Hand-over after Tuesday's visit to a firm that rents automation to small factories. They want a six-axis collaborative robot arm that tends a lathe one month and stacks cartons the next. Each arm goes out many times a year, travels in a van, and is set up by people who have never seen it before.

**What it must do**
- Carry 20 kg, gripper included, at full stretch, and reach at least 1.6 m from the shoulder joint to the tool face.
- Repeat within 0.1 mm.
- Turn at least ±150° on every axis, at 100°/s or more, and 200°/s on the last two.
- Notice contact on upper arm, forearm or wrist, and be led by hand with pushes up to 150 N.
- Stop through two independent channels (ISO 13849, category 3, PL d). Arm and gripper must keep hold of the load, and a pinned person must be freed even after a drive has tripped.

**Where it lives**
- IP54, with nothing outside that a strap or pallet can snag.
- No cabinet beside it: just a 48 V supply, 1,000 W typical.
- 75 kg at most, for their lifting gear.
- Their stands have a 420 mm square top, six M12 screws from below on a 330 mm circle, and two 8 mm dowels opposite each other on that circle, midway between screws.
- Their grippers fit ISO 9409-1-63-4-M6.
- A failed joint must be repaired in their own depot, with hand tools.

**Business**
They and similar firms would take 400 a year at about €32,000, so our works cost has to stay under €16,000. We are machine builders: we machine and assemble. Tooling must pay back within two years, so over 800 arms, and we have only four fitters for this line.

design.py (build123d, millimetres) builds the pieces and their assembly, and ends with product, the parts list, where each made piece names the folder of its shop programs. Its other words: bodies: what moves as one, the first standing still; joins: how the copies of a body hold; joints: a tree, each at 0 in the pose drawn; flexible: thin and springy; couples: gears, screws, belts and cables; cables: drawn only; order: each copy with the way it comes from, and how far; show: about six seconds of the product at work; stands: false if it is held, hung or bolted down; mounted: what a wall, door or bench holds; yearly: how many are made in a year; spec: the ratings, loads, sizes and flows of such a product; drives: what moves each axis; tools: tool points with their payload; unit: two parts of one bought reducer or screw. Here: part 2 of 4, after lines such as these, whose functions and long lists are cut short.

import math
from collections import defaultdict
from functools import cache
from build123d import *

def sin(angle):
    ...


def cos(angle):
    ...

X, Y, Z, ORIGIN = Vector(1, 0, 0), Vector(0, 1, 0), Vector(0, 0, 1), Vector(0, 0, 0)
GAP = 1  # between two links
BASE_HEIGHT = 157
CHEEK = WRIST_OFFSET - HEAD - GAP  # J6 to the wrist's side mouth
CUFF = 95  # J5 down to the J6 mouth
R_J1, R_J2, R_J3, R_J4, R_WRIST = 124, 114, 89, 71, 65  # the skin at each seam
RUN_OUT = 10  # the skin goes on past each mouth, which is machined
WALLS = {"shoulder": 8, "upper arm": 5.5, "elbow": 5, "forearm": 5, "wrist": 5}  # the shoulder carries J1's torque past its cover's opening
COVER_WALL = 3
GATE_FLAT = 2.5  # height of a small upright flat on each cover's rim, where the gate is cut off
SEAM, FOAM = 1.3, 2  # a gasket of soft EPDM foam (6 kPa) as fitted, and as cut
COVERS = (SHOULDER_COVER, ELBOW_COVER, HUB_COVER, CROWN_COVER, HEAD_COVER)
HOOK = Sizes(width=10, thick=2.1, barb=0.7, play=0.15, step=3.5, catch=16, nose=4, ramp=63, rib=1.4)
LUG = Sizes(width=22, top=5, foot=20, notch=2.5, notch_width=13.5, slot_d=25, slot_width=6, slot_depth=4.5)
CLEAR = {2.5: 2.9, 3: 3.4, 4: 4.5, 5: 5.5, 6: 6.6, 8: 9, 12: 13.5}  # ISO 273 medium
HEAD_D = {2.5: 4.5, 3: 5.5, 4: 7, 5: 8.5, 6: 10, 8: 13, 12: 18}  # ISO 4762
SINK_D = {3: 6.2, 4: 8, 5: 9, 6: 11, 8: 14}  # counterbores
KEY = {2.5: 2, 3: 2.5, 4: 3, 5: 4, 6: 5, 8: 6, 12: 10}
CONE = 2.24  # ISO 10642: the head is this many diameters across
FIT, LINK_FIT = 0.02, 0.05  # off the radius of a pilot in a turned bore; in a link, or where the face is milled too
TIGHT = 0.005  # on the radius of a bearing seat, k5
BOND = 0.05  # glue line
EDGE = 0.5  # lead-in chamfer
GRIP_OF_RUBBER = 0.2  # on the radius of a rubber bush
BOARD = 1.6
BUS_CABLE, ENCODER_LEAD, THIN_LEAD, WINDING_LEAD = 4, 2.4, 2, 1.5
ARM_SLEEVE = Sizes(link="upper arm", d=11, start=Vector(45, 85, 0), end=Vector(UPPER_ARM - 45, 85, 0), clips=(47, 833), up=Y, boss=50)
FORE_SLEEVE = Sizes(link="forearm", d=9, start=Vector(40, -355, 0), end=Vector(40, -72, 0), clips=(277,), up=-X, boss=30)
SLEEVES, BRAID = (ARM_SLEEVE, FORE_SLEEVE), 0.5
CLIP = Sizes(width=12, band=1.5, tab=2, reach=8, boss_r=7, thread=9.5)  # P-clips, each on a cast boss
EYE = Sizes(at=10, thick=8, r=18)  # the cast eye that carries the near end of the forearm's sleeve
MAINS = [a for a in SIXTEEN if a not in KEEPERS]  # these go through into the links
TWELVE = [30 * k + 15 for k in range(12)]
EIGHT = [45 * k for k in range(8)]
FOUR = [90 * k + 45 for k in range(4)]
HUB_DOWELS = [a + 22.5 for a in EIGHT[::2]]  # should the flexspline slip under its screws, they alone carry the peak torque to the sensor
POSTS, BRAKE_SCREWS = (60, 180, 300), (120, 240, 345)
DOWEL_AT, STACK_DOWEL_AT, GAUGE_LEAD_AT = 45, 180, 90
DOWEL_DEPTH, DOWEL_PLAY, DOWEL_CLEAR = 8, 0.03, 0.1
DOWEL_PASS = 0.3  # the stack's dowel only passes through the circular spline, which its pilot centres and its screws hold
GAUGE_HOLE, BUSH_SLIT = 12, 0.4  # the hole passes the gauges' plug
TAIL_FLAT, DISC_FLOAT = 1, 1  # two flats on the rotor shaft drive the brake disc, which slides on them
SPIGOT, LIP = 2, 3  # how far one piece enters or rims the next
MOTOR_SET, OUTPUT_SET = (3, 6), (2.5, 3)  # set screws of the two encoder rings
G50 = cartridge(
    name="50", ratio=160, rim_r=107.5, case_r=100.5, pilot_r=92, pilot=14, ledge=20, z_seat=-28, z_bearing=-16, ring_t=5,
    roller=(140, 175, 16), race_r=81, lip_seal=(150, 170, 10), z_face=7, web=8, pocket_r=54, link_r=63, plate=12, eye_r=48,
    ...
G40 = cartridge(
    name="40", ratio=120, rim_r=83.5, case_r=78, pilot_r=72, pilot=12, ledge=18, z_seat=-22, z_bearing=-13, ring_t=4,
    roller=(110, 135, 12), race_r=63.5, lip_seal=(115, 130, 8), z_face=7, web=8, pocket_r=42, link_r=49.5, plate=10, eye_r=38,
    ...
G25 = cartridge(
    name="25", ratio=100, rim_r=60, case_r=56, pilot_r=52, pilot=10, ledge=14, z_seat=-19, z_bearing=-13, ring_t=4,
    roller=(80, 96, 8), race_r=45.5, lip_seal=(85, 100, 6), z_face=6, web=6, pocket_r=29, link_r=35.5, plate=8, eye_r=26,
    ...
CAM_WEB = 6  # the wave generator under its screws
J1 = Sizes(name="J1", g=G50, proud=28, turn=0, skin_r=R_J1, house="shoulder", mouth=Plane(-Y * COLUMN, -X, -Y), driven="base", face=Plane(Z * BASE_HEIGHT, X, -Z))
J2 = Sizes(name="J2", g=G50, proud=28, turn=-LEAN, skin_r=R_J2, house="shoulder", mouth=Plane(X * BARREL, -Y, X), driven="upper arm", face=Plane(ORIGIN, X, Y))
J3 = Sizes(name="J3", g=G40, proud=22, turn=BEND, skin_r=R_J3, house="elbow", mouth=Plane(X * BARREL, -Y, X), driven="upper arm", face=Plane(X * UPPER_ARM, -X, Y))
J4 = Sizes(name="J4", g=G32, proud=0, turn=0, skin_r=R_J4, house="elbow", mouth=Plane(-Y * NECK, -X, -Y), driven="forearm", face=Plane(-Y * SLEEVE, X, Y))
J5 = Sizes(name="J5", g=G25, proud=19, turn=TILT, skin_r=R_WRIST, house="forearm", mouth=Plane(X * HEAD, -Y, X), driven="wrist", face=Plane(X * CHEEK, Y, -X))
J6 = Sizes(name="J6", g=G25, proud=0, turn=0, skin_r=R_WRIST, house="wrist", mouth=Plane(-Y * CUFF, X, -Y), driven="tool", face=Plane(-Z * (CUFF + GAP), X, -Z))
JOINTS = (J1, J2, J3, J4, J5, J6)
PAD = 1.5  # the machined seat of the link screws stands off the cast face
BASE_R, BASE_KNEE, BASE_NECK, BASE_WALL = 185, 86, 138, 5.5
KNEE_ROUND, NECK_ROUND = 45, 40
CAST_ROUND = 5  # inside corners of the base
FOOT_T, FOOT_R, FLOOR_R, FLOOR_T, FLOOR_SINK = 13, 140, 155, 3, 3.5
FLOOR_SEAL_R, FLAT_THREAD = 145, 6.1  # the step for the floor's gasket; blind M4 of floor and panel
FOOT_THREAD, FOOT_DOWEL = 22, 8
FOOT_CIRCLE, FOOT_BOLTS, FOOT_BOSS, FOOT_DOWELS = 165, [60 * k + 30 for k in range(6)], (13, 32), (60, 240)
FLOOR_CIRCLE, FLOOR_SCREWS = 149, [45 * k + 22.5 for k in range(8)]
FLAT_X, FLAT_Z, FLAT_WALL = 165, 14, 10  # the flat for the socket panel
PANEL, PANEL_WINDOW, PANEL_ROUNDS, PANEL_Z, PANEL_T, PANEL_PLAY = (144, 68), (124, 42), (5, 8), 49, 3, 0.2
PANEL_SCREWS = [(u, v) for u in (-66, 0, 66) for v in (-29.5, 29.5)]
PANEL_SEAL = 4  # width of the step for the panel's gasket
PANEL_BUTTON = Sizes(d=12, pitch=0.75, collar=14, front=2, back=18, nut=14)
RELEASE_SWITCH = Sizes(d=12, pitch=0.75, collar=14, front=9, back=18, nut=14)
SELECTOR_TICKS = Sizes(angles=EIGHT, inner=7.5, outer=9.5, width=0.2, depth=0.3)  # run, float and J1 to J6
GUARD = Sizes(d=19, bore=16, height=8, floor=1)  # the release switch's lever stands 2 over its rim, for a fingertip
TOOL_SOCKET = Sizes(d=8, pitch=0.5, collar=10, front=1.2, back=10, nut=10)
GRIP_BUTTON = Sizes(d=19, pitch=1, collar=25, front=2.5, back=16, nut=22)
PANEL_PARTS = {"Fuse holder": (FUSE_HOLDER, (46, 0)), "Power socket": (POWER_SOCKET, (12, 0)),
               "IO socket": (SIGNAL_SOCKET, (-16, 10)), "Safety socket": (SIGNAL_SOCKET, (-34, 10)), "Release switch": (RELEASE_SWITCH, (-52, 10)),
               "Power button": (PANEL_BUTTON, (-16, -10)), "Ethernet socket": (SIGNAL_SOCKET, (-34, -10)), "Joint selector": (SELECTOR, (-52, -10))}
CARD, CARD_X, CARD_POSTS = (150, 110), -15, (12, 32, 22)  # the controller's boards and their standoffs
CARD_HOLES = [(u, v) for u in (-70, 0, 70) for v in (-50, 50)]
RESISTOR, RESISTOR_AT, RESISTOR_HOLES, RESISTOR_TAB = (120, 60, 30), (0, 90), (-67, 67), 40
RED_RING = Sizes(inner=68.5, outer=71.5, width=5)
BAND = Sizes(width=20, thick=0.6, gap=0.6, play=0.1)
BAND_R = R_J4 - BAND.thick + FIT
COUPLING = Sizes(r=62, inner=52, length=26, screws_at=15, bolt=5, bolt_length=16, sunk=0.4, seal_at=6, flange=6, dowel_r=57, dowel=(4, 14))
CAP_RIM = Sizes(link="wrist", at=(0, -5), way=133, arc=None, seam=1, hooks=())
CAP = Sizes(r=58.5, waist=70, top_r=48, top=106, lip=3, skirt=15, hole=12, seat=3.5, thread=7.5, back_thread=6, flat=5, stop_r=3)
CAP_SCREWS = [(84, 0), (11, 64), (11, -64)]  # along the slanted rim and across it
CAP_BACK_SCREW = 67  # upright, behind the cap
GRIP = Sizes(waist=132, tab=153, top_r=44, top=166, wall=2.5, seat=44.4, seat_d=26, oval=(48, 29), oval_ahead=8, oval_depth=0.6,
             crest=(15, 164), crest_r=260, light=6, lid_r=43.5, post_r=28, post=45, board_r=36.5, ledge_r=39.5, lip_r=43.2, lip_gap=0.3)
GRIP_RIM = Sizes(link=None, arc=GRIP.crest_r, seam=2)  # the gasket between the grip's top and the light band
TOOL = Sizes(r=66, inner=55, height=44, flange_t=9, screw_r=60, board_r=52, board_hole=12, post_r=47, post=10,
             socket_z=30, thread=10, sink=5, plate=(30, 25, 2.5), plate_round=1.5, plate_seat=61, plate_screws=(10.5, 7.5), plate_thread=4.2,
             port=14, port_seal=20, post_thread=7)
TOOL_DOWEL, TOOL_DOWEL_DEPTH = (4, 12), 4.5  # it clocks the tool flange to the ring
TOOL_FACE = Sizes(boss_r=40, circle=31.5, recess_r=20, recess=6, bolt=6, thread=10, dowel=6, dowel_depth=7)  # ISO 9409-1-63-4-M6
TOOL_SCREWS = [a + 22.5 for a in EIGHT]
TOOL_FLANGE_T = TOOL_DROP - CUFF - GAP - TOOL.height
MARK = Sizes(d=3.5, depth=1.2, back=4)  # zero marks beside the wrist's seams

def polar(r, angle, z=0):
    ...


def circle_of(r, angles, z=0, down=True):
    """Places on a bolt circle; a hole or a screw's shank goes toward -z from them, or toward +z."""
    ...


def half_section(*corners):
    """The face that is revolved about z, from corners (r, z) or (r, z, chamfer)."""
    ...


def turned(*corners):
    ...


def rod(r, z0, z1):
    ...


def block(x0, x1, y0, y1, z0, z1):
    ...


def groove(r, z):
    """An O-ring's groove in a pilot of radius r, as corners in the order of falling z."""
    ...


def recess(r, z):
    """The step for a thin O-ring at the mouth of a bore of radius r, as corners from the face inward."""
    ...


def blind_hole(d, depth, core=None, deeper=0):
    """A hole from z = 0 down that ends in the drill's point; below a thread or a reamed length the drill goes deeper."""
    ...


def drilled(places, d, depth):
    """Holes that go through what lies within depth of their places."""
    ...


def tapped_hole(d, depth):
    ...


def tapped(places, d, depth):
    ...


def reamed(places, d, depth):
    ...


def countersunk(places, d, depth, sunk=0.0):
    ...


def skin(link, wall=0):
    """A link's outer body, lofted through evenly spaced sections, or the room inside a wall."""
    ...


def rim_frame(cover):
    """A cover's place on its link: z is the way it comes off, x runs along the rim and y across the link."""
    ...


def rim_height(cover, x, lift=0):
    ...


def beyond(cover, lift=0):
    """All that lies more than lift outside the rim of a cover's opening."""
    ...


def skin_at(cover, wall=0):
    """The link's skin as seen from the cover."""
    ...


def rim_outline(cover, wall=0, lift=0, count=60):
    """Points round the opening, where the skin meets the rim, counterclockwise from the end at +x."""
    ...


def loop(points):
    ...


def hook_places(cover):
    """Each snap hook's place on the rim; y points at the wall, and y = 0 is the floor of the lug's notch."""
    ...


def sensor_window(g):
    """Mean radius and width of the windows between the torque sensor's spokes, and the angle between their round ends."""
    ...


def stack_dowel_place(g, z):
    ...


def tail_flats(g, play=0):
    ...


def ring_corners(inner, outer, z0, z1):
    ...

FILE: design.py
@cache
def make_flexspline(g):
    bore, floor, wall = g.tube_r + 1.5, g.z_boss - 4, 0.8
    with BuildPart() as cup:
        revolve(half_section(
            (bore, g.z_boss), (g.boss_r, g.z_boss, 0.3), (g.boss_r, floor), (g.cup_r, floor, 1.5), (g.cup_r, g.z_spline + 1), (g.cup_r + 0.5, g.z_spline),
            (g.cup_r + 0.5, g.z_gland + 2), (g.cup_r - wall, g.z_gland + 2), (g.cup_r - wall, floor - wall, 1), (g.boss_r, floor - wall),
            (g.boss_r, g.z_boss - g.boss_t), (bore, g.z_boss - g.boss_t)), Axis.Z)
        drilled(circle_of(g.boss_circle, EIGHT, g.z_boss), CLEAR[g.boss_bolt], g.boss_t)
        drilled(circle_of(g.dowel_circle, HUB_DOWELS, g.z_boss), g.hub_dowel[0] + DOWEL_CLEAR, g.boss_t)
    return cup.part


@cache
def make_circular_spline(g):
    with BuildPart() as spline:
        revolve(half_section((g.cup_r + 0.6, g.z_spline, 0.3), (g.spline_r, g.z_spline, 0.4), (g.spline_r, g.z_gland, 0.4), (g.cup_r + 0.6, g.z_gland, 0.3)), Axis.Z)
        drilled(circle_of(g.spline_circle, TWELVE, g.z_spline), CLEAR[g.bolt], g.spline_t)
        drilled(stack_dowel_place(g, g.z_spline), g.stack_dowel[0] + DOWEL_PASS, g.spline_t)
    return spline.part


@cache
def make_wave_generator(g):
    """The cam with its thin bearing."""
    outside, pilot, back, front = g.cup_r - 0.85, g.front_ball[0] / 2 + FIT, g.z_gland + 2, g.z_gland + 2 + g.cam_t
    race, web = 0.76 * g.cup_r, g.z_shaft + CAM_WEB
    with BuildPart() as cam:
        revolve(half_section(
            (g.tube_r + 1, web), (race - 4, web), (race - 4, front), (race, front), (race, front - 1), (outside - 1.5, front - 1), (outside - 1.5, front),
            (outside, front, 0.4), (outside, back), (pilot, back, 0.3), (pilot, g.z_shaft), (g.tube_r + 1, g.z_shaft)), Axis.Z)
        drilled(circle_of(g.cam_circle, FOUR, web), CLEAR[g.cam_bolt], CAM_WEB)
    return cam.part


@cache
def make_stator(g):
    """The stack with its potted end windings."""
    outside, coil, end = g.stator_r - BOND, g.stator_r - 2, g.z_stack - g.stack
    with BuildPart() as stator:
        revolve(half_section(
            (g.air_r, g.z_stack), (g.coil_r, g.z_stack), (g.coil_r, g.z_stack + g.winding, 1), (coil, g.z_stack + g.winding, 1), (coil, g.z_stack),
            (outside, g.z_stack), (outside, end), (coil, end), (coil, end - g.winding, 1), (g.coil_r, end - g.winding, 1), (g.coil_r, end), (g.air_r, end)), Axis.Z)
    return stator.part


@cache
def make_magnet_rotor(g):
    with BuildPart() as rotor:
        revolve(half_section(*ring_corners(g.magnet_r, g.air_r - 0.5, g.z_stack - g.stack, g.z_stack)), Axis.Z)
    return rotor.part


def brake_disc_r(g):
    return g.brake_circle - g.brake_bolt - 1


@cache
def make_brake(g):
    """End plate, armature and magnet body of a spring-applied brake, drawn released; its back has threads for the standoffs."""
    bore = g.tail_r + 3.5
    with BuildPart() as brake:
        revolve(half_section(
            (bore, g.z_brake), (g.brake_r, g.z_brake, 0.3), (g.brake_r, g.z_tail, EDGE), (bore, g.z_tail), (bore, g.z_brake - 4.4),
            (brake_disc_r(g) + 0.5, g.z_brake - 4.4), (brake_disc_r(g) + 0.5, g.z_brake - 2), (bore, g.z_brake - 2)), Axis.Z)
        drilled(circle_of(g.brake_circle, BRAKE_SCREWS, g.z_brake), CLEAR[g.brake_bolt], g.brake_t)
        drilled(circle_of(g.post_circle, POSTS, g.z_tail, down=False), 3, 7)
    return brake.part


@cache
def make_brake_disc(g):
    """Floats on the shaft's flats, so that the armature clamps it against the end plate and both faces brake."""
    hub, front, back = g.tail_r + 3, g.z_brake - 0.5 - DISC_FLOAT, g.z_tail - 0.5 + DISC_FLOAT
    with BuildPart() as disc:
        revolve(half_section(
            (g.tail_r, front), (hub, front), (hub, g.z_brake - 2.2), (brake_disc_r(g), g.z_brake - 2.2), (brake_disc_r(g), g.z_brake - 4.2),
            (hub, g.z_brake - 4.2), (hub, back), (g.tail_r, back)), Axis.Z)
        add([flat & rod(g.tail_r + 1, back, front) for flat in tail_flats(g)])
    return disc.part


def set_screw_ways(g, ring):
    """For the two set screws of an encoder ring: where each tip bears, and how far its thread goes out from there."""
    r, outside, z = (g.tail_r - TAIL_FLAT - FIT, g.collar_r + 11, g.z_tail - 2.5) if ring == "Motor" else (g.neck_r, g.collar_r, (g.z_track + g.z_floor - 1) / 2)
    return [Plane(polar(r, a, z), Z, polar(1, a)).location for a in ((90, 270) if ring == "Motor" else (0, 90))], outside - r


def set_screw_holes(g, ring, d):
    tips, length = set_screw_ways(g, ring)
    drilled([at * Pos(0, 0, length) for at in tips], d, length + 0.5)


@cache
def make_motor_ring(g):
    """The motor encoder's magnetic ring; its hub is held by set screws on the shaft's flats."""
    bore, inner, outer = g.tail_r - 0.5 + LINK_FIT, g.collar_r + 5, g.collar_r + 11
    with BuildPart() as ring:
        revolve(half_section((bore, g.z_tail - 0.5), (outer, g.z_tail - 0.5), (outer, g.z_track), (inner, g.z_track), (inner, g.z_rings + 0.5), (bore, g.z_rings + 0.5)), Axis.Z)
        set_screw_holes(g, "Motor", MOTOR_SET[0])
    return ring.part


@cache
def make_output_ring(g):
    """The output encoder's magnetic ring, inside the motor's; its hub is held by set screws, and runs in the tail bearing."""
    bore, outer, journal = g.neck_r + FIT, g.collar_r + 4.5, g.tail_ball[0] / 2 + TIGHT
    with BuildPart() as ring:
        revolve(half_section(
            (bore, g.z_rings), (outer, g.z_rings), (outer, g.z_track), (g.collar_r, g.z_track), (g.collar_r, g.z_floor - 1), (journal, g.z_floor - 1),
            (journal, g.z_tube, 0.3), (bore, g.z_tube)), Axis.Z)
        set_screw_holes(g, "Output", OUTPUT_SET[0])
    return ring.part


@cache
def make_encoder_head(g):
    """One board reads both rings, across a gap of 0.5; of the two opposed sensors on each ring, one serves the drive and one its monitor, on separate supplies and lines."""
    with BuildPart() as head:
        revolve(half_section(*ring_corners(g.collar_r + 0.5, g.post_circle + 4, g.z_floor, g.z_reader)), Axis.Z)
        add([block(side * (g.collar_r + r - 1), side * (g.collar_r + r + 1), -3, 3, g.z_reader, g.z_track - 0.5) for r in (2.5, 8) for side in (1, -1)])
        drilled(circle_of(g.post_circle, POSTS, g.z_reader), 3.2, BOARD)
    return head.part


@cache
def make_strain_gauges(g):
    """Two separate bridges of four gauge pairs on alternate spokes, on one foil with their two amplifiers."""
    r = sensor_window(g)[0]
    with BuildPart() as foil:
        revolve(half_section(*ring_corners(g.tube_r + 2, g.boss_r + 1, g.z_sensor, g.z_sensor + 1.2)), Axis.Z)
        with Locations([Rot(0, 0, a) for a in EIGHT]):
            add(block(g.boss_r, r + 2, -1.5, 1.5, g.z_sensor, g.z_sensor + 0.3))
    return foil.part


# ================================================================ standard parts
def socket(d, top, depth):
    return Solid.extrude(Face(Wire.make_polygon([polar(KEY[d] / 2 / cos(30), a, top) for a in range(0, 360, 60)])), -Z * depth)


@cache
def make_cap_screw(d, length):
    """ISO 4762"""
    with BuildPart() as screw:
        revolve(half_section((0, d), (HEAD_D[d] / 2, d, d / 12), (HEAD_D[d] / 2, 0), (d / 2, 0), (d / 2, -length, min(0.12 * d, 0.6)), (0, -length)), Axis.Z)
        add(socket(d, d, 0.55 * d), mode=Mode.SUBTRACT)
    return screw.part


@cache
def make_countersunk_screw(d, length):
    """ISO 10642"""
    head = CONE * d / 2
    with BuildPart() as screw:
        revolve(half_section((0, 0), (head, 0), (d / 2, d / 2 - head), (d / 2, -length, 0.1 * d), (0, -length)), Axis.Z)
        add(socket({3: 2.5, 4: 3, 5: 4}[d], 0, 0.44 * d), mode=Mode.SUBTRACT)
    return screw.part


@cache
def make_button_screw(d, length):
    """ISO 7380"""
    with BuildPart() as screw:
        revolve(half_section((0, 0.55 * d), (0.38 * d, 0.55 * d), (0.86 * d, 0.22 * d), (0.94 * d, 0.08 * d), (0.94 * d, 0), (d / 2, 0), (d / 2, -length, 0.12 * d), (0, -length)), Axis.Z)
        with BuildSketch(Plane.XY.offset(0.55 * d)):
            RegularPolygon(0.3 * d, 6, major_radius=False)
        extrude(amount=-0.35 * d, mode=Mode.SUBTRACT)
    return screw.part


@cache
def make_set_screw(d, length):
    """ISO 4026"""
    with BuildPart() as screw:
        revolve(half_section((0, 0), (d / 2, 0), (d / 2, -length, 0.12 * d), (0, -length)), Axis.Z)
        with BuildSketch():
            RegularPolygon(d / 4, 6, major_radius=False)
        extrude(amount=-0.39 * length, mode=Mode.SUBTRACT)
    return screw.part


@cache
def make_nut():
    """ISO 4032 M4"""
    with BuildPart() as nut:
        with BuildSketch():
            RegularPolygon(3.5, 6, major_radius=False)
            Circle(2, mode=Mode.SUBTRACT)
        extrude(amount=3.2)
    return nut.part


@cache
def make_dowel(d, length):
    """ISO 2338"""
    with BuildPart() as dowel:
        revolve(half_section((0, 0), (d / 2, 0, d / 10), (d / 2, length, d / 10), (0, length)), Axis.Z)
    return dowel.part


def standoff_thread(length):
    return min(length - 0.5, 7)


@cache
def make_standoff(length):
    """M3, 5 across flats, with a stud 6 long below z = 0 and a tapped hole at the top."""
    with BuildPart() as standoff:
        with BuildSketch():
            RegularPolygon(2.5, 6, major_radius=False)
        extrude(amount=length)
        add(rod(1.5, -6, 0))
        drilled([Pos(0, 0, length)], 3, standoff_thread(length))
    return standoff.part


@cache
def make_lead_bush():
    """Split; seals the torque sensor's lead where it leaves the output flange. Its collar lies on z = 0."""
    r, bore = GAUGE_HOLE / 2 + GRIP_OF_RUBBER, THIN_LEAD / 2
    with BuildPart() as bush:
        revolve(half_section((bore, 1, 0.4), (r + 0.7, 1, 0.2), (r + 0.7, 0), (r, 0), (r, -G25.web, 0.3), (bore, -G25.web, 0.3)), Axis.Z)
    return bush.part


@cache
def make_insert():
    """Heat-set; drawn at its root, without the knurl of 4.6 that melts into the boss"""
    with BuildPart() as insert:
        revolve(half_section(*ring_corners(1.5, 2, -6, 0)), Axis.Z)
    return insert.part


@cache
def make_panel_part(part, hollow=True):
    """A round socket or push button: its collar lies on z = 0 and its thread goes through the panel."""
    face = [(0, part.front - 5), (0.36 * part.d, part.front - 5), (0.36 * part.d, part.front)] if hollow else \
        [(0, part.front), (0.4 * part.d, part.front, 0.4), (0.4 * part.d, part.front - 1), (0.46 * part.d, part.front - 1), (0.46 * part.d, part.front)]
    nose = [(part.d / 2, part.front, 0.4), (part.d / 2, 3), (part.collar / 2, 3, 0.4)] if part.front > 4 else [(part.collar / 2, part.front, 0.5)]
    with BuildPart() as body:
        revolve(half_section(*face, *nose, (part.collar / 2, 0), (part.d / 2, 0), (part.d / 2, -part.back, 0.4), (0, -part.back)), Axis.Z)
    return body.part


@cache
def make_release_switch():
    """A toggle that springs back to the middle, where it is drawn."""
    s = RELEASE_SWITCH
    with BuildPart() as switch:
        revolve(half_section(
            (0, s.front), (2.4, s.front, 0.6), (1.6, 3), (s.collar / 2, 3, EDGE), (s.collar / 2, 0), (s.d / 2, 0), (s.d / 2, -s.back, 0.4), (0, -s.back)), Axis.Z)
    return switch.part


@cache
def make_button_guard():
    hole, bore, r = (PANEL_BUTTON.d + PANEL_PLAY) / 2, GUARD.bore / 2, GUARD.d / 2
    with BuildPart() as guard:
        revolve(half_section((hole, 0), (r, 0), (r, GUARD.height, EDGE), (bore, GUARD.height, EDGE), (bore, GUARD.floor), (hole, GUARD.floor)), Axis.Z)
    return guard.part


@cache
def make_sleeve(sleeve):
    """Braid that wraps itself round the leads from the side."""
    with BuildPart() as braid:
        revolve(half_section(*ring_corners(sleeve.d / 2 - BRAID, sleeve.d / 2, 0, (sleeve.end - sleeve.start).length)), Axis.Z)
    return braid.part


def clip_centre(sleeve):
    """Where the sleeve runs, along y, seen from the foot of its clip's screw."""
    return Vector(-sleeve.d / 2 - CLIP.reach, 0, sleeve.d / 2 + CLIP.band)


@cache
def make_clip(sleeve):
    """DIN 3016, closed; band and cushion are drawn as one"""
    centre, half = clip_centre(sleeve), CLIP.width / 2
    with BuildPart() as clip:
        with BuildSketch(Plane.XZ):
            with Locations((centre.X, centre.Z)):
                Circle(sleeve.d / 2 + CLIP.band)
            Polygon((centre.X, 0), (half, 0), (half, CLIP.tab), (centre.X, CLIP.tab), align=None)
            with Locations((centre.X, centre.Z)):
                Circle(sleeve.d / 2, mode=Mode.SUBTRACT)
        extrude(amount=half, both=True)
        drilled([Pos(0, 0, CLIP.tab)], CLEAR[4], CLIP.tab)
    return clip.part


@cache
def make_panel_nut(part):
    with BuildPart() as nut:
        with BuildSketch():
            RegularPolygon(part.nut / 2, 6, major_radius=False)
            Circle(part.d / 2, mode=Mode.SUBTRACT)
        extrude(amount=-2.5)
    return nut.part


# ================================================================ links
def housing_ring(j):
    """The thick ring behind a mouth that takes a cartridge."""
    return j.mouth.location * rod(j.skin_r - 1, j.proud + j.g.z_seat - j.g.ledge, 2 * RUN_OUT)


def housing_seat(j):
    """What is machined out of a mouth for its cartridge."""
    g, floor = j.g, j.proud + j.g.z_seat
    well = [(g.rim_r + 0.5, 0, EDGE), (g.rim_r + 0.5, floor)] if floor else []
    bore = turned((0, 3 * RUN_OUT), (j.skin_r + 9, 3 * RUN_OUT), (j.skin_r + 9, 0), *well, (g.pilot_r, floor, 1), (g.pilot_r, floor - g.ledge - 1), (0, floor - g.ledge - 1))
    holes = [at * tapped_hole(g.bolt, g.case_thread) for at in circle_of(g.case_r, MAINS, floor)]
    dowel = circle_of(g.case_r, [DOWEL_AT], floor)[0] * blind_hole(g.dowel, DOWEL_DEPTH, g.dowel - 0.2, 1)
    return [j.mouth.location * cut for cut in (bore, *holes, dowel)]


def plate_levels(j):
    """Depths in a driven link of the floor round the cartridge, the face on the output flange and the screws' seat."""
    return j.proud, j.proud - GAP + j.g.z_face, j.proud - GAP + j.g.z_face + j.g.plate


def pad_r(g):
    return g.link_r + HEAD_D[g.link_bolt] / 2 + 1.5


def driven_plate(j, stock=0):
    """The plate by which a link is bolted to a joint's output."""
    back = plate_levels(j)[2]
    return j.face.location * turned((0, -2 * RUN_OUT), (j.skin_r - 1, -2 * RUN_OUT), (j.skin_r - 1, back - PAD), (pad_r(j.g), back - PAD), (pad_r(j.g), back + stock), (0, back + stock))


def driven_holes(j):
    g, (_, face, back) = j.g, plate_levels(j)
    holes = [at * rod(CLEAR[g.link_bolt] / 2, face, back + 0.1) for at in circle_of(g.link_r, MAINS)]
    return holes + [Pos(polar(g.link_r, DOWEL_AT)) * rod((g.dowel + DOWEL_PLAY) / 2, face, back + 0.1)]


def driven_seat(j):
    """What is machined out of that plate: the pilot, the way for the harness, and the holes for screws and dowel."""
    g, (floor, face, back) = j.g, plate_levels(j)
    well = [(g.rim_r + 1, 0, EDGE), (g.rim_r + 1, floor)] if floor else []
    bore = turned((0, -3 * RUN_OUT), (j.skin_r + 9, -3 * RUN_OUT), (j.skin_r + 9, 0), *well, (g.out_r, floor, EDGE), (g.out_r, face), (g.eye_r, face, EDGE), (g.eye_r, back + 1), (0, back + 1))
    return [j.face.location * cut for cut in (bore, *driven_holes(j))]


def lugs(cover):
    """The lugs inside an opening, under which the cover's hooks catch."""
    lug = block(-LUG.width / 2, LUG.width / 2, -LUG.notch, 40, -LUG.foot, -LUG.top)
    return [rim_frame(cover) * at * lug for at in hook_places(cover)]


def lug_cuts(cover):
    """Each lug's notch, which places the hook, and the slot under it."""
    reach = LUG.notch_width / 2 - LUG.notch
    notch = block(-reach, reach, -2 * LUG.notch, 0, -LUG.foot, 1).fuse(*(Pos(x, -LUG.notch) * rod(LUG.notch, -LUG.foot, 1) for x in (-reach, reach)))
    slot = Pos(0, LUG.slot_depth - LUG.notch - LUG.slot_d / 2) * rod(LUG.slot_d / 2, -HOOK.catch - LUG.slot_width, -HOOK.catch)
    return [rim_frame(cover) * at * cut for at in hook_places(cover) for cut in (notch, slot)]


def cap_bosses():
    """Bosses under the wrist's rim for the cap's screws."""
    return [rim_frame(CAP_RIM) * Pos(x, y) * rod(5.5, -14, 12) for x, y in CAP_SCREWS] + [back_screw_place() * rod(4.5, -10.5, 15)]


def sleeve_ring():
    """The forearm's wall is thick where the coupling sits."""
    end = COUPLING.length + COUPLING.flange
    return J4.face.location * turned((0, -2 * RUN_OUT), (R_J4 - 1, -2 * RUN_OUT), (R_J4 - 1, end + 8), (COUPLING.r, end), (0, end))


def sleeve_frame(sleeve):
    """At a sleeve's start; z runs along it."""
    return Plane(sleeve.start, sleeve.up, sleeve.end - sleeve.start).location


def clip_places(sleeve):
    """The top of each boss for a clip, which a straight driver reaches through a cover's opening."""
    way = (sleeve.end - sleeve.start).normalized()
    return [Plane(sleeve.start + way * along, way.cross(sleeve.up), sleeve.up).location * Pos(-clip_centre(sleeve)) for along in sleeve.clips]


def eye_place():
    """The face of the eye in the forearm; z looks toward the open end, and x away from the wall."""
    return sleeve_frame(FORE_SLEEVE) * Pos(0, 0, EYE.at) * Rot(180, 0, 0)


def tie_points(link):
    """The bosses for a link's clips, and the forearm's eye."""
    bosses = [at * Solid.make_cone(CLIP.boss_r + 1, CLIP.boss_r, s.boss, Plane(-Z * s.boss)) for s in SLEEVES if s.link == link for at in clip_places(s)]
    eye = rod(EYE.r, -EYE.thick, 0).fuse(block(-FORE_SLEEVE.boss, 0, -EYE.r, EYE.r, -EYE.thick, 0))
    return bosses + [eye_place() * eye] * (link == FORE_SLEEVE.link)


def openings(link):
    return [c for c in (*COVERS, CAP_RIM) if c.link == link]

def inner_room(link, stock=0):
    """The hollow of a cast link, short of its rings, plates, lugs and bosses."""
    solid = [housing_ring(j) for j in JOINTS if j.house == link]
    solid += [sleeve_ring() if j is J4 else driven_plate(j, stock) for j in JOINTS if j.driven == link]
    solid += cap_bosses() if link == "wrist" else [lug for cover in openings(link) for lug in lugs(cover)]
    room = skin(link, WALLS[link])
    for part in solid + tie_points(link):
        room = room.cut(part)
    return room


def hollow_link(link):
    """A link's skin, hollow, with its openings cut and the lugs for its covers' hooks."""
    with BuildPart() as casting:
        add(skin(link))
        add(inner_room(link), mode=Mode.SUBTRACT)
        for cover in openings(link):
            add(rim_frame(cover) * beyond(cover), mode=Mode.SUBTRACT)
            if cover.hooks:
                add(lug_cuts(cover), mode=Mode.SUBTRACT)
    return casting.part


@cache
def make_shoulder():
    with BuildPart() as shoulder:
        add(hollow_link("shoulder"))
        add(housing_seat(J1) + housing_seat(J2), mode=Mode.SUBTRACT)
    return shoulder.part


@cache
def make_upper_arm():
    with BuildPart() as arm:
        add(hollow_link("upper arm"))
        add(driven_seat(J2) + driven_seat(J3), mode=Mode.SUBTRACT)
        tapped(clip_places(ARM_SLEEVE), 4, CLIP.thread)
    return arm.part


@cache
def make_elbow():
    with BuildPart() as elbow:
        add(hollow_link("elbow"))
        add(housing_seat(J3) + housing_seat(J4), mode=Mode.SUBTRACT)
    return elbow.part


def radial_places(r):
    """Where the screws between forearm and coupling enter, in the frame of the forearm's open end."""
    return [Plane(polar(r, a, COUPLING.screws_at), Z, polar(1, a)).location for a in TWELVE]


@cache
def make_forearm():
    band_r, band_end = R_J4 - BAND.thick, RED_RING.width + BAND.width
    end = turned(
        (0, -3 * RUN_OUT), (R_J4 + 9, -3 * RUN_OUT), (R_J4 + 9, band_end), (band_r, band_end), (band_r, RED_RING.width), (RED_RING.inner - BOND, RED_RING.width),
        (RED_RING.inner - BOND, 0), (COUPLING.r, 0, 1), (COUPLING.r, COUPLING.length), (COUPLING.inner, COUPLING.length),
        (COUPLING.inner, COUPLING.length + COUPLING.flange + 1), (0, COUPLING.length + COUPLING.flange + 1))
    with BuildPart() as forearm:
        add(hollow_link("forearm"))
        add(housing_seat(J5) + [J4.face.location * end], mode=Mode.SUBTRACT)
        countersunk([J4.face.location * at for at in radial_places(band_r)], COUPLING.bolt, band_r - COUPLING.r + 1, COUPLING.sunk)
        drilled([J4.face.location * Pos(COUPLING.dowel_r, 0, COUPLING.length + COUPLING.flange)], COUPLING.dowel[0] + DOWEL_PLAY, COUPLING.flange)
        drilled([eye_place()], 2 * G40.bore_r, EYE.thick)
        tapped(clip_places(FORE_SLEEVE), 4, CLIP.thread)
    return forearm.part


def cap_plane(y, lift=0):
    """The height, above J5, of the wrist's slanted rim at y behind J6, or of a face lift above that rim."""
    return CAP_RIM.at[1] + (lift - cos(CAP_RIM.way) * y) / sin(CAP_RIM.way)


def back_screw_place(rise=0):
    """The upright screw behind the cap enters at a flat in the wrist's rim."""
    return Plane((CAP_BACK_SCREW, cap_plane(CAP_BACK_SCREW) - 3 + rise, 0), X, Y).location


def mark_places():
    """The zero marks on the wrist: of J5, and of J6."""
    return [Plane((CHEEK - MARK.back, R_WRIST * sin(45), -R_WRIST * cos(45)), X, (0, sin(45), -cos(45))).location, Plane((0, MARK.back - CUFF, R_WRIST), X, Z).location]


@cache
def make_wrist():
    with BuildPart() as wrist:
        add(hollow_link("wrist"))
        add(driven_seat(J5) + housing_seat(J6), mode=Mode.SUBTRACT)
        tapped([rim_frame(CAP_RIM) * Pos(x, y) for x, y in CAP_SCREWS], 3, CAP.thread)
        drilled([back_screw_place(8)], CAP.flat, 8)
        tapped([back_screw_place()], 3, CAP.back_thread)
        add([at * Pos(0, 0, 1) * blind_hole(MARK.d, MARK.depth + 1) for at in mark_places()], mode=Mode.SUBTRACT)
    return wrist.part


def base_outline(wall=0):
    """The bell of the base as a face to revolve, or the room under its wall; its sides lean by one degree."""
    slope = math.atan2(BASE_NECK - BASE_KNEE, BASE_R - R_J1)
    drop = wall * math.tan((math.pi / 2 - slope) / 2)
    knee, neck = (BASE_R - 1.5 - wall, BASE_KNEE - drop), (R_J1 + 0.4 - wall, BASE_NECK - drop)
    with BuildSketch(Plane.XZ) as outline:
        Polygon((0, -wall), (BASE_R - wall, -wall), knee, neck, (R_J1 - wall, BASE_HEIGHT + wall), (0, BASE_HEIGHT + wall), align=None)
        fillet(outline.vertices().sort_by_distance(knee)[0], KNEE_ROUND - wall)
        fillet(outline.vertices().sort_by_distance(neck)[0], NECK_ROUND + wall)
    return outline.sketch.face()


def panel_frame(x=FLAT_X):
    """On the base's flat: z looks out of it and y up."""
    return Plane((x, 0, PANEL_Z), Y, X).location


def panel_seal(play=0):
    """Width, height and corner radius of the step round the window."""
    rim = PANEL_SEAL - play
    return PANEL_WINDOW[0] + 2 * rim, PANEL_WINDOW[1] + 2 * rim, PANEL_ROUNDS[1] + rim


def base_room(stock=0):
    """The hollow of the base, short of its foot, the cup for J1 and the wall behind the flat."""
    back = BASE_HEIGHT - plate_levels(J1)[2]
    cup = half_section((0, back - stock), (pad_r(G50), back - stock), (pad_r(G50), back + PAD), (G50.out_r + 12, back + PAD),
                       (BASE_R, BASE_NECK), (BASE_R, 2 * BASE_HEIGHT), (0, 2 * BASE_HEIGHT))
    section = base_outline(BASE_WALL).cut(cup, half_section(*ring_corners(FOOT_R, BASE_R, -2 * BASE_WALL, FOOT_T))).face()
    corners = [section.vertices().sort_by(Axis.Z)[-1], section.vertices().sort_by(Axis.X)[-1]]
    with BuildPart() as room:
        revolve(section.fillet_2d(CAST_ROUND, corners), Axis.Z)
        add(block(FLAT_X - FLAT_WALL, BASE_R, -BASE_R, BASE_R, 0, BASE_HEIGHT), mode=Mode.SUBTRACT)
        with Locations([Rot(0, 0, a) for a in FOOT_BOLTS]):
            add(Pos(FOOT_CIRCLE, 0) * rod(FOOT_BOSS[0], 0, FOOT_BOSS[1]), mode=Mode.SUBTRACT)
            add(block(FOOT_CIRCLE, BASE_R, -FOOT_BOSS[0], FOOT_BOSS[0], 0, FOOT_BOSS[1]), mode=Mode.SUBTRACT)
    return room.part


@cache
def make_base():
    with BuildPart() as base:
        revolve(base_outline(), Axis.Z)
        add(base_room(), mode=Mode.SUBTRACT)
        add(driven_seat(J1), mode=Mode.SUBTRACT)
        add([block(FLAT_X, BASE_R + 1, -BASE_R, BASE_R, FLAT_Z, BASE_HEIGHT), rod(FLOOR_R + 0.5, 0, FLOOR_SINK)], mode=Mode.SUBTRACT)
        add(rod(FLOOR_SEAL_R, 0, FLOOR_SINK + SEAM), mode=Mode.SUBTRACT)
        with BuildSketch(Plane(panel_frame())):
            RectangleRounded(*panel_seal())
        extrude(amount=-SEAM, mode=Mode.SUBTRACT)
        with BuildSketch(Plane(panel_frame())):
            RectangleRounded(*PANEL_WINDOW, PANEL_ROUNDS[1])
        extrude(amount=-FLAT_WALL - 1, mode=Mode.SUBTRACT)
        tapped([panel_frame() * Pos(u, v) for u, v in PANEL_SCREWS], 4, FLAT_THREAD)
        tapped(circle_of(FLOOR_CIRCLE, FLOOR_SCREWS, FLOOR_SINK, down=False), 4, FLAT_THREAD)
        tapped(circle_of(FOOT_CIRCLE, FOOT_BOLTS, down=False), 12, FOOT_THREAD)  # the stand's six M12
        reamed(circle_of(FOOT_CIRCLE, FOOT_DOWELS, down=False), FOOT_DOWEL, DOWEL_DEPTH)  # its two dowels, 8 H7
    return base.part


def output_cup(j, outside, inside, height, seal_at=None):
    """Corners of a turned cup that is bolted to a joint's output, its face at z = 0; an O-ring lies round it at seal_at, or else in its mouth."""
    g, (_, face, back) = j.g, plate_levels(j)
    side, mouth = (groove(outside + LINK_FIT, seal_at)[::-1], [(inside, height, EDGE)]) if seal_at else ([], recess(inside, height))
    return [(g.eye_r, face, EDGE), (g.out_r, face), (g.out_r, 0, EDGE), (outside, 0, EDGE), *side, (outside, height, EDGE), *mouth, (inside, back), (g.eye_r, back, EDGE)]


@cache
def make_coupling():
    """Bolted to J4's output; the forearm slides over it onto a dowel, and is screwed on all round."""
    with BuildPart() as coupling:
        revolve(half_section(*output_cup(J4, COUPLING.r - LINK_FIT, COUPLING.inner, COUPLING.length, COUPLING.seal_at)), Axis.Z)
        add(driven_holes(J4), mode=Mode.SUBTRACT)
        drilled(radial_places(COUPLING.r), COUPLING.bolt, COUPLING.r - COUPLING.inner + 0.2)
        reamed([Pos(COUPLING.dowel_r, 0, COUPLING.length)], COUPLING.dowel[0], DOWEL_DEPTH)
    return coupling.part


@cache
def make_red_ring():
    with BuildPart() as ring:
        revolve(half_section((RED_RING.inner, 0, 0.3), (RED_RING.outer, 0, EDGE), (RED_RING.outer, RED_RING.width, EDGE), (RED_RING.inner, RED_RING.width, 0.3)), Axis.Z)
    return ring.part


def band_angle():
    return 360 - math.degrees(BAND.gap / R_J4)


@cache
def make_band():
    """A stainless strip that is wrapped over the forearm's screws, on adhesive tape from which it can be peeled."""
    with BuildPart() as band:
        revolve(half_section(*ring_corners(BAND_R, BAND_R + BAND.thick, BAND.play, BAND.width - BAND.play)), Axis.Z, band_angle())
    return band.part


# ================================================================ covers and gaskets
def hook_post(cover, top=150):
    """The stiff root of a snap hook, which hangs from the cover's dome, and the rib that ties it to the cover's rim."""
    outer, inner, half = HOOK.barb, -HOOK.play - HOOK.thick, HOOK.width / 2
    lean = lambda z: (z + HOOK.catch + HOOK.nose) * math.tan(math.radians(0.55))
    outline = lambda z, y: Wire.make_polygon([(-half - lean(z), inner - lean(z), z), (half + lean(z), inner - lean(z), z), (half + lean(z), y, z), (-half - lean(z), y, z)])
    web = lambda z, x: Wire.make_polygon([(-x, 0, z), (x, 0, z), (x, 30, z), (-x, 30, z)])
    rib = Solid.make_loft([web(cover.seam + 1, HOOK.rib / 2 - 0.2), web(top - 1, HOOK.rib / 2 + 1.3)], ruled=True)
    return Solid.make_loft([outline(-HOOK.catch - HOOK.nose, outer), outline(top, outer + lean(top))], ruled=True).fuse(rib)


def hook_relief(reach=3):
    """What the mould's slide takes out of that post to leave a springy neck and a barb with a ramp each way."""
    neck, catch, tip = -HOOK.play, -HOOK.catch - 0.05, -HOOK.catch - HOOK.nose
    ramp = [(y, catch - y * cos(HOOK.ramp) / sin(HOOK.ramp)) for y in (neck, HOOK.barb)]
    side = [(neck, -HOOK.step), *ramp, (HOOK.barb, catch - 1), (neck - 0.6, tip), (neck - 0.6, tip - 2), (reach, tip - 2), (reach, -HOOK.step)]
    return Solid.extrude(Face(Wire.make_polygon([(-HOOK.width, y, z) for y, z in side])), X * 2 * HOOK.width)


def hooks(cover):
    return [(at * hook_post(cover).cut(hook_relief())) & skin_at(cover, COVER_WALL / 2) for at in hook_places(cover)]


def gate_place(cover):
    """The middle of the gate's flat, at the rim's widest place."""
    return [round(v, 1) for v in max(rim_outline(cover, 0, cover.seam + GATE_FLAT, 240), key=lambda p: p[1])]


def beside_gate(cover):
    return block(-300, 300, gate_place(cover)[1], 200, -100, 100)


@cache
def make_cover(cover):
    """An oval dome cut from its link's skin."""
    with BuildPart() as dome:
        add(skin_at(cover) & beyond(cover, cover.seam))
        add(beside_gate(cover), mode=Mode.SUBTRACT)
        add(skin_at(cover, COVER_WALL), mode=Mode.SUBTRACT)
        add(hooks(cover))
    return dome.part


def gasket_levels(cover):
    """A gasket's faces as it lies on its seat, before it is squeezed by a third; foam comes in steps of 0.5."""
    foam = round(3 * cover.seam) / 2
    return (cover.seam - foam, cover.seam) if cover is GRIP_RIM else (0, foam)


def gasket_outlines(cover):
    if cover is GRIP_RIM:
        return [[(r * cos(a) - GRIP.crest[0], r * sin(a)) for a in range(0, 360, 10)] for r in (GRIP.lip_r - 0.4, GRIP.ledge_r + 0.3)]
    return rim_outline(cover, 0, cover.seam), rim_outline(cover, WALLS[cover.link])


def on_curved_rim(cover, points, lift):
    k = (cover.arc - lift) / (cover.arc - sum(gasket_levels(cover)) / 2)
    return Edge.make_spline([Vector(x * k, y, rim_height(cover, x * k, lift)) for x, y in points], periodic=True, parameters=list(range(len(points) + 1)))


@cache
def make_gasket(cover):
    """Lies on the rim of an opening."""
    outer, inner = gasket_outlines(cover)
    low, high = gasket_levels(cover)
    with BuildPart() as gasket:
        if cover.arc:
            edges = [on_curved_rim(cover, points, lift) for points, lift in ((outer, low), (outer, high), (inner, high), (inner, low))]
            add(Solid(Shell([Face.make_surface_from_curves(edges[k - 1], edges[k]) for k in range(4)])))
        else:
            extrude(Pos(0, 0, low) * Face(loop(outer), [loop(inner)]), high - low, Z)
    return gasket.part


# ================================================================ wrist cap and grip; z is J6, y points at the forearm
CAP_FRAME = Plane(ORIGIN, Z, Y).location  # on the wrist
CAP_SLANT = CAP_FRAME.inverse() * rim_frame(CAP_RIM)


def cap_edge(inset, rise):
    """The wrist's outline at its slanted rim, drawn in toward J6 by inset and raised."""
    points = [(CAP_SLANT * Pos(x, y, CAP_RIM.seam)).position for x, y in rim_outline(CAP_RIM, 0, CAP_RIM.seam)[::2]]
    return [(p.X * k, p.Y * k, cap_plane(p.Y * k, CAP_RIM.seam) + rise) for p in points for k in [1 - inset(math.hypot(p.X, p.Y)) / math.hypot(p.X, p.Y)]]


def cap_loft(*edges):
    return Solid.make_loft([Wire(Edge.make_spline([Vector(*p) for p in points], periodic=True, parameters=list(range(len(points) + 1)))) for points in edges], ruled=True)


def cap_barrel(wall=0):
    """The cap's upright body, with draft, down to below the rim."""
    r, top_r, top, low = CAP.r - wall, CAP.top_r - wall, CAP.top - wall, -CUFF
    with BuildSketch(Plane.XZ) as outline:
        with BuildLine():
            side = Line((r + 1.2, low), (r - 0.6, CAP.waist))
            TangentArc(side @ 1, (top_r, top), tangent=side % 1)
            Polyline((top_r, top), (0, top), (0, low), side @ 0)
        make_face()
    return Solid.revolve(outline.sketch.face(), 360, Axis.Z)


def cap_outside():
    """The barrel and the slanted skirt that runs out to the wrist's outline."""
    skirt = cap_loft(cap_edge(lambda r: -0.15, -5), cap_edge(lambda r: 0.1, CAP.lip), cap_edge(lambda r: r - CAP.r + 2, CAP.skirt + 2))
    return skirt.fuse(cap_barrel())


def cap_inside():
    skirt = cap_loft(cap_edge(lambda r: 3.2, -8), cap_edge(lambda r: 3.5, CAP.lip - 1.5), cap_edge(lambda r: r - CAP.r + 5, CAP.skirt - 1.5))
    room = skirt.fuse(cap_barrel(COVER_WALL))
    return room.cut(*(Pos(p.X, p.Y) * Solid.make_cone(4, 5.5, 160, Plane(-Z * CUFF)) for p, _ in cap_feet()))


def cap_feet():
    """Where each of the cap's screws meets the wrist, and the radius of the pad round it."""
    slanted = [((CAP_SLANT * Pos(x, y)).position, CAP.stop_r) for x, y in CAP_SCREWS]
    return slanted + [(Vector(0, CAP_BACK_SCREW, cap_plane(CAP_BACK_SCREW)), CAP.stop_r + 0.5)]


def cap_stops():
    """Pads that reach through the gasket, so that the screws clamp solid."""
    return [(Pos(p) * rod(r, -6, 6)) & CAP_SLANT * block(-200, 200, -200, 200, 0, CAP_RIM.seam + 0.3) for p, r in cap_feet()]


def cap_screw_places():
    """Where the heads of the cap's screws bear."""
    return [CAP_SLANT * Pos(x, y, CAP_RIM.seam + CAP.seat) for x, y in CAP_SCREWS] + [CAP_FRAME.inverse() * back_screw_place(9)]


def cored_screw_hole():
    return turned((0, 40), (SINK_D[3] / 2 + 0.5, 40), (SINK_D[3] / 2, 0), (CLEAR[3] / 2 + 0.12, 0), (CLEAR[3] / 2, -12), (0, -12))


def grip_posts(z):
    return circle_of(GRIP.post_r, FOUR, z)


def cap_top_ring():
    """The spigot on which the grip stands."""
    r = CAP.top_r - GRIP.wall - 0.7
    return turned((r - 2, CAP.top - 1), (r, CAP.top - 1), (r - 0.5, CAP.top + 2), (r - 1.8, CAP.top + 2))


@cache
def make_wrist_cap():
    with BuildPart() as cap:
        add(cap_outside() & CAP_SLANT * beyond(CAP_RIM, CAP_RIM.seam))
        add(cap_inside(), mode=Mode.SUBTRACT)
        add([cap_top_ring(), *cap_stops()])
        drilled([Pos(0, 0, CAP.top)], 2 * CAP.hole, COVER_WALL)
        drilled(grip_posts(CAP.top), CLEAR[3], COVER_WALL)
        *slanted, upright = cap_screw_places()
        drilled(slanted, CLEAR[3], 12)
        drilled([at * Pos(0, 0, 10) for at in slanted], SINK_D[3], 10)
        add(upright * cored_screw_hole(), mode=Mode.SUBTRACT)
    return cap.part


def cap_gasket_holes():
    """Ovals round the cap's pads."""
    middles = [((CAP_SLANT.inverse() * Pos(p.X, p.Y, cap_plane(p.Y, CAP_RIM.seam / 2))).position, r + 0.1) for p, r in cap_feet()]
    return [[(p.X + r * cos(a) / sin(CAP_RIM.way), p.Y + r * sin(a)) for a in range(0, 360, 30)] for p, r in middles]


def cap_gasket_outlines():
    outer = rim_outline(CAP_RIM, 0, CAP_RIM.seam)
    return outer, [(x * (1 - (14 if x > 0 else 18) / abs(outer[0 if x > 0 else len(outer) // 2][0])), y * 0.84) for x, y in outer]


@cache
def make_cap_gasket():
    (outer, inner), (low, high) = cap_gasket_outlines(), gasket_levels(CAP_RIM)
    with BuildPart() as gasket:
        extrude(Pos(0, 0, low) * Face(loop(outer), [loop(points) for points in (inner, *cap_gasket_holes())]), high - low, Z)
    return gasket.part


def grip_horn(wall=0):
    """The outside of grip and light band, which tapers upward so that a strap slides off, or the room inside a wall."""
    return turned((0, CAP.top), (CAP.top_r - wall, CAP.top), (GRIP.top_r - wall, GRIP.top + 4), (0, GRIP.top + 4))


def under_crest(lift=0):
    """All that lies under the curved top of the light band, raised by lift."""
    return Solid.make_cylinder(GRIP.crest_r + lift, 200, Plane((-100, GRIP.crest[0], GRIP.crest[1] - GRIP.crest_r), -Z, X))


def crest_height(y, lift=0):
    return GRIP.crest[1] - GRIP.crest_r + math.sqrt((GRIP.crest_r + lift) ** 2 - (y - GRIP.crest[0]) ** 2)


def button_places(x=GRIP.seat):
    return [Plane((side * x, 0, GRIP.waist), Z, X * side).location for side in (-1, 1)]


def grip_room():
    """The hollow of the grip, short of a pad for each button; a pad runs on to the top, with draft, so that the core draws downward."""
    draft = Solid.extrude(Face(Wire.make_polygon([(x, -20, z) for x, z in ((-20, 0.37), (45, -0.36), (45, -2), (-20, -2))])), Y * 40)
    pad = Solid.make_cone(GRIP.seat_d / 2 + 1.5, GRIP.seat_d / 2 + 3, 13, Plane(-Z)).fuse(block(0, 40, -16, 16, -1, 12)).cut(draft)
    return grip_horn(GRIP.wall).cut(*(at * pad for at in button_places(GRIP.seat - COVER_WALL)))


def button_seats():
    """Each button lies in an oval hollow for the finger, which reaches toward the front."""
    seat = turned((0, 12), (GRIP.seat_d / 2 + 0.6, 12), (GRIP.seat_d / 2, 0), (GRIP_BUTTON.d / 2 + 0.15, 0), (GRIP_BUTTON.d / 2 + 0.1, -COVER_WALL - 0.5), (0, -COVER_WALL - 0.5))
    (long, high), ahead, depth = GRIP.oval, GRIP.oval_ahead, GRIP.oval_depth
    oval = lambda x, grow: Plane((x, -ahead, GRIP.waist), Y, X) * Wire([Edge.make_ellipse(long / 2 + grow, high / 2 + grow)])
    hollows = [Solid.make_loft([oval(side * 20, 0), oval(side * 55, 0.6)], ruled=True).cut(grip_horn(depth)) for side in (-1, 1)]
    return [(at * seat).fuse(hollow) for at, hollow in zip(button_places(), hollows)]


@cache
def make_grip():
    with BuildPart() as grip:
        add(grip_horn() & under_crest(-GRIP.light))
        add(grip_room(), mode=Mode.SUBTRACT)
        add(button_seats(), mode=Mode.SUBTRACT)
    return grip.part


def band_room():
    """The light band's bore, and the rebate for the gasket, with draft."""
    cone = lambda r: Solid.make_cone(r - 0.2, r + 0.2, 30, Plane(Z * (GRIP.top - 24)))
    return cone(GRIP.ledge_r).fuse(cone(GRIP.lip_r).cut(under_crest(-GRIP_RIM.seam)))


@cache
def make_light_band():
    with BuildPart() as band:
        add(grip_horn() & under_crest(-GRIP.lip_gap))
        add(under_crest(-GRIP.light), mode=Mode.SUBTRACT)
        add(band_room(), mode=Mode.SUBTRACT)
    return band.part


GRIP_BOARD_TOP = CAP.top + GRIP.post + BOARD


def lid_features():
    """Under the grip's top: four bosses for inserts and four tabs that centre it."""
    boss = turned((2.0, GRIP_BOARD_TOP), (3.7, GRIP_BOARD_TOP), (3.9, GRIP.top + 4), (1.84, GRIP.top + 4))
    r = GRIP.ledge_r - 0.4
    outline = lambda z, k: Wire.make_polygon([(r - 1.6 - k, -3 - k, z), (r + k, -3 - k, z), (r + k, 3 + k, z), (r - 1.6 - k, 3 + k, z)])
    tab = Solid.make_loft([outline(GRIP.tab, 0), outline(GRIP.top + 4, 0.3)], ruled=True)
    return [part & under_crest(GRIP.wall / 2) for a in FOUR for part in (Pos(polar(GRIP.post_r, a)) * boss, Rot(0, 0, a) * tab)]


def lid_blank():
    return Solid.make_cone(GRIP.lid_r + 0.6, GRIP.lid_r - 0.4, 30, Plane(Z * (GRIP.top - 24))) & under_crest(GRIP.wall)


@cache
def make_grip_top():
    with BuildPart() as lid:
        add(lid_blank())
        add(under_crest(), mode=Mode.SUBTRACT)
        add(lid_features())
    return lid.part


# ================================================================ tool ring; z points from J6's output to the tool
def tool_port(out=0):
    """On the seat of the connector plate; z looks out of the ring."""
    return Plane((0, TOOL.plate_seat + out, TOOL.socket_z), X, Y).location


def plate_screws():
    return [(u * TOOL.plate_screws[0], v * TOOL.plate_screws[1]) for u in (-1, 1) for v in (-1, 1)]


def tool_seat(play=0.3):
    """Width, height and corner radius of that seat."""
    return TOOL.plate[0] + 2 * play, TOOL.plate[1] + 2 * play, TOOL.plate_round + play


def ring_mark():
    return Plane((TOOL.r, 0, MARK.back), Z, X).location


@cache
def make_tool_ring():
    back = plate_levels(J6)[2]
    with BuildPart() as ring:
        revolve(half_section(*output_cup(J6, TOOL.r, TOOL.inner, TOOL.height)), Axis.Z)
        add(driven_holes(J6), mode=Mode.SUBTRACT)
        tapped(circle_of(TOOL.screw_r, TOOL_SCREWS, TOOL.height), 4, TOOL.thread)
        reamed([Pos(TOOL.screw_r, 0, TOOL.height)], TOOL_DOWEL[0], DOWEL_DEPTH)
        tapped(circle_of(TOOL.post_r, POSTS, back), 3, TOOL.post_thread)
        with BuildSketch(Plane(tool_port())):
            RectangleRounded(*tool_seat())
        extrude(amount=TOOL.r, mode=Mode.SUBTRACT)
        drilled([tool_port()], TOOL.port, 8)
        drilled([tool_port()], TOOL.port_seal, SEAM)
        tapped([tool_port() * Pos(u, v) for u, v in plate_screws()], 2.5, TOOL.plate_thread)
        add(ring_mark() * Pos(0, 0, 1) * blind_hole(MARK.d, MARK.depth + 1), mode=Mode.SUBTRACT)
    return ring.part


@cache
def make_tool_flange():
    """Closes the tool ring; its face is ISO 9409-1-63-4-M6."""
    face, f = TOOL_FLANGE_T, TOOL_FACE
    with BuildPart() as flange:
        revolve(half_section(
            (0, -SPIGOT), (TOOL.inner - FIT, -SPIGOT, 0.3), (TOOL.inner - FIT, 0), (TOOL.r, 0, EDGE), (TOOL.r, TOOL.flange_t, EDGE), (f.boss_r, TOOL.flange_t),
            (f.boss_r, face, EDGE), (f.recess_r, face, EDGE), (f.recess_r, face - f.recess), (0, face - f.recess)), Axis.Z)
        screws = circle_of(TOOL.screw_r, TOOL_SCREWS, TOOL.flange_t)
        drilled(screws, CLEAR[4], TOOL.flange_t)
        drilled(screws, SINK_D[4], TOOL.sink)
        add(Pos(TOOL.screw_r, 0) * Rot(180, 0, 0) * blind_hole(TOOL_DOWEL[0] + DOWEL_PLAY, TOOL_DOWEL_DEPTH + 1), mode=Mode.SUBTRACT)
        tapped(circle_of(f.circle, FOUR, face), f.bolt, f.thread)
        reamed(circle_of(f.circle, [90], face), f.dowel, f.dowel_depth)
    return flange.part


@cache
def make_connector_plate():
    with BuildPart() as plate:
        with BuildSketch():
            RectangleRounded(*TOOL.plate[:2], TOOL.plate_round)
            Circle((TOOL_SOCKET.d + PANEL_PLAY) / 2, mode=Mode.SUBTRACT)
            with Locations(plate_screws()):
                Circle(CLEAR[2.5] / 2, mode=Mode.SUBTRACT)
        extrude(amount=TOOL.plate[2])
    return plate.part


@cache
def make_round_board(r, bore, circle, angles):
    """The bare board in the tool ring or the grip."""
    with BuildPart() as board:
        with BuildSketch():
            Circle(r)
            Circle(bore, mode=Mode.SUBTRACT)
            with Locations([polar(circle, a) for a in angles]):
                Circle(1.6, mode=Mode.SUBTRACT)
        extrude(amount=BOARD)
    return board.part


def make_tool_board():
    return make_round_board(TOOL.board_r, TOOL.board_hole, TOOL.post_r, POSTS)


def make_grip_board():
    return make_round_board(GRIP.board_r, 8, GRIP.post_r, tuple(FOUR))


# ================================================================ the controller in the base
def resistor_holes():
    return [(RESISTOR_AT[0] + x, RESISTOR_AT[1]) for x in RESISTOR_HOLES]


def card_holes():
    return [(CARD_X + u, v) for u, v in CARD_HOLES]


@cache
def make_floor_plate():
    """Closes the base, carries the boards and takes the braking resistor's heat to the casting."""
    with BuildPart() as plate:
        with BuildSketch():
            Circle(FLOOR_R)
        extrude(amount=FLOOR_T)
        countersunk(circle_of(FLOOR_CIRCLE, FLOOR_SCREWS, down=False) + [Pos(x, y) * Rot(180, 0, 0) for x, y in resistor_holes()], 4, FLOOR_T)
        countersunk([Pos(x, y) * Rot(180, 0, 0) for x, y in card_holes()], 3, FLOOR_T)
    return plate.part


FOAM_RINGS = {"Floor gasket": (FOOT_R, FLOOR_SEAL_R - 0.3), "Port gasket": (TOOL.port / 2, TOOL.port_seal / 2 - 0.2)}


@cache
def make_foam_ring(name):
    with BuildPart() as gasket:
        revolve(half_section(*ring_corners(*FOAM_RINGS[name], 0, FOAM)), Axis.Z)
    return gasket.part


@cache
def make_panel():
    with BuildPart() as panel:
        with BuildSketch():
            RectangleRounded(*PANEL, PANEL_ROUNDS[0])
            with Locations(PANEL_SCREWS):
                Circle(CLEAR[4] / 2, mode=Mode.SUBTRACT)
            for part, at in PANEL_PARTS.values():
                with Locations(at):
                    Circle((part.d + PANEL_PLAY) / 2, mode=Mode.SUBTRACT)
        extrude(amount=PANEL_T)
        t = SELECTOR_TICKS
        with Locations([Pos(*PANEL_PARTS["Joint selector"][1]) * Rot(0, 0, a) for a in t.angles]):
            add(block(t.inner, t.outer, -t.width / 2, t.width / 2, PANEL_T - t.depth, PANEL_T), mode=Mode.SUBTRACT)
    return panel.part


@cache
def make_panel_gasket():
    with BuildPart() as gasket:
        with BuildSketch():
            RectangleRounded(*panel_seal(0.3))
            RectangleRounded(*PANEL_WINDOW, PANEL_ROUNDS[1], mode=Mode.SUBTRACT)
        extrude(amount=FOAM)
    return gasket.part


@cache
def make_card():
    """The bare outline that the power, main and safety boards share."""
    with BuildPart() as card:
        with BuildSketch():
            RectangleRounded(*CARD, 3)
            with Locations(CARD_HOLES):
                Circle(1.6, mode=Mode.SUBTRACT)
        extrude(amount=BOARD)
    return card.part

@cache
def make_spacer():
    """M3, 5 across flats, tapped through."""
    with BuildPart() as spacer:
        with BuildSketch():
            RegularPolygon(2.5, 6, major_radius=False)
            Circle(1.5, mode=Mode.SUBTRACT)
        extrude(amount=CARD_POSTS[0])
    return spacer.part


@cache
def make_braking_resistor():
    length, width, height = RESISTOR
    with BuildPart() as resistor:
        add(block(-length / 2, length / 2, -width / 2, width / 2, 0, height))
        chamfer(resistor.edges().filter_by(Axis.X).group_by(Axis.Z)[-1], 4)
        add(block(RESISTOR_HOLES[0] - 6, RESISTOR_HOLES[1] + 6, -RESISTOR_TAB / 2, RESISTOR_TAB / 2, 0, 3))
        drilled([Pos(x, 0, 3) for x in RESISTOR_HOLES], CLEAR[4], 3)
    return resistor.part


# ================================================================ putting it together
places, bodies, joins = defaultdict(list), defaultdict(list), []


def fit(piece, at, body):
    """Places a copy of a piece on a body, and gives the copy's name."""
    places[piece].append(at)
    bodies[body].append(f"{piece}-{len(places[piece])}")
    return bodies[body][-1]


def fit_all(piece, frame, spots, body):
    return [fit(piece, frame * at, body) for at in spots]


def screws(d, length, frame, spots, body, kind="Screw"):
    return fit_all(f"{kind} M{d}x{length}", frame, spots, body)


def axis_of(frame):
    return Plane(frame).z_dir


def put(copies, way=None, travel=0):
    step = {"put": [copies] if isinstance(copies, str) else list(copies)}
    return step if way is None else {**step, "from": [round(v, 6) for v in way], "travel": travel}


def drive_in(copies, piece_frames, travel):
    """Screws that each come in along their own axis."""
    return [put(copy, axis_of(at), travel) for copy, at in zip(copies, piece_frames)]


def group(name, *steps):
    return {"group": name, "steps": list(steps)}


def dowels(size, frame, spots, body):
    return fit_all("Dowel {}x{}".format(*size), frame, spots, body)


def set_screws(g, ring, size, frame, body):
    """Places an encoder ring's set screws, and gives the steps that drive them in."""
    spots = [frame * at * Pos(0, 0, size[1]) for at in set_screw_ways(g, ring)[0]]
    return drive_in(screws(*size, Location(), spots, body, "Set screw"), spots, 15)
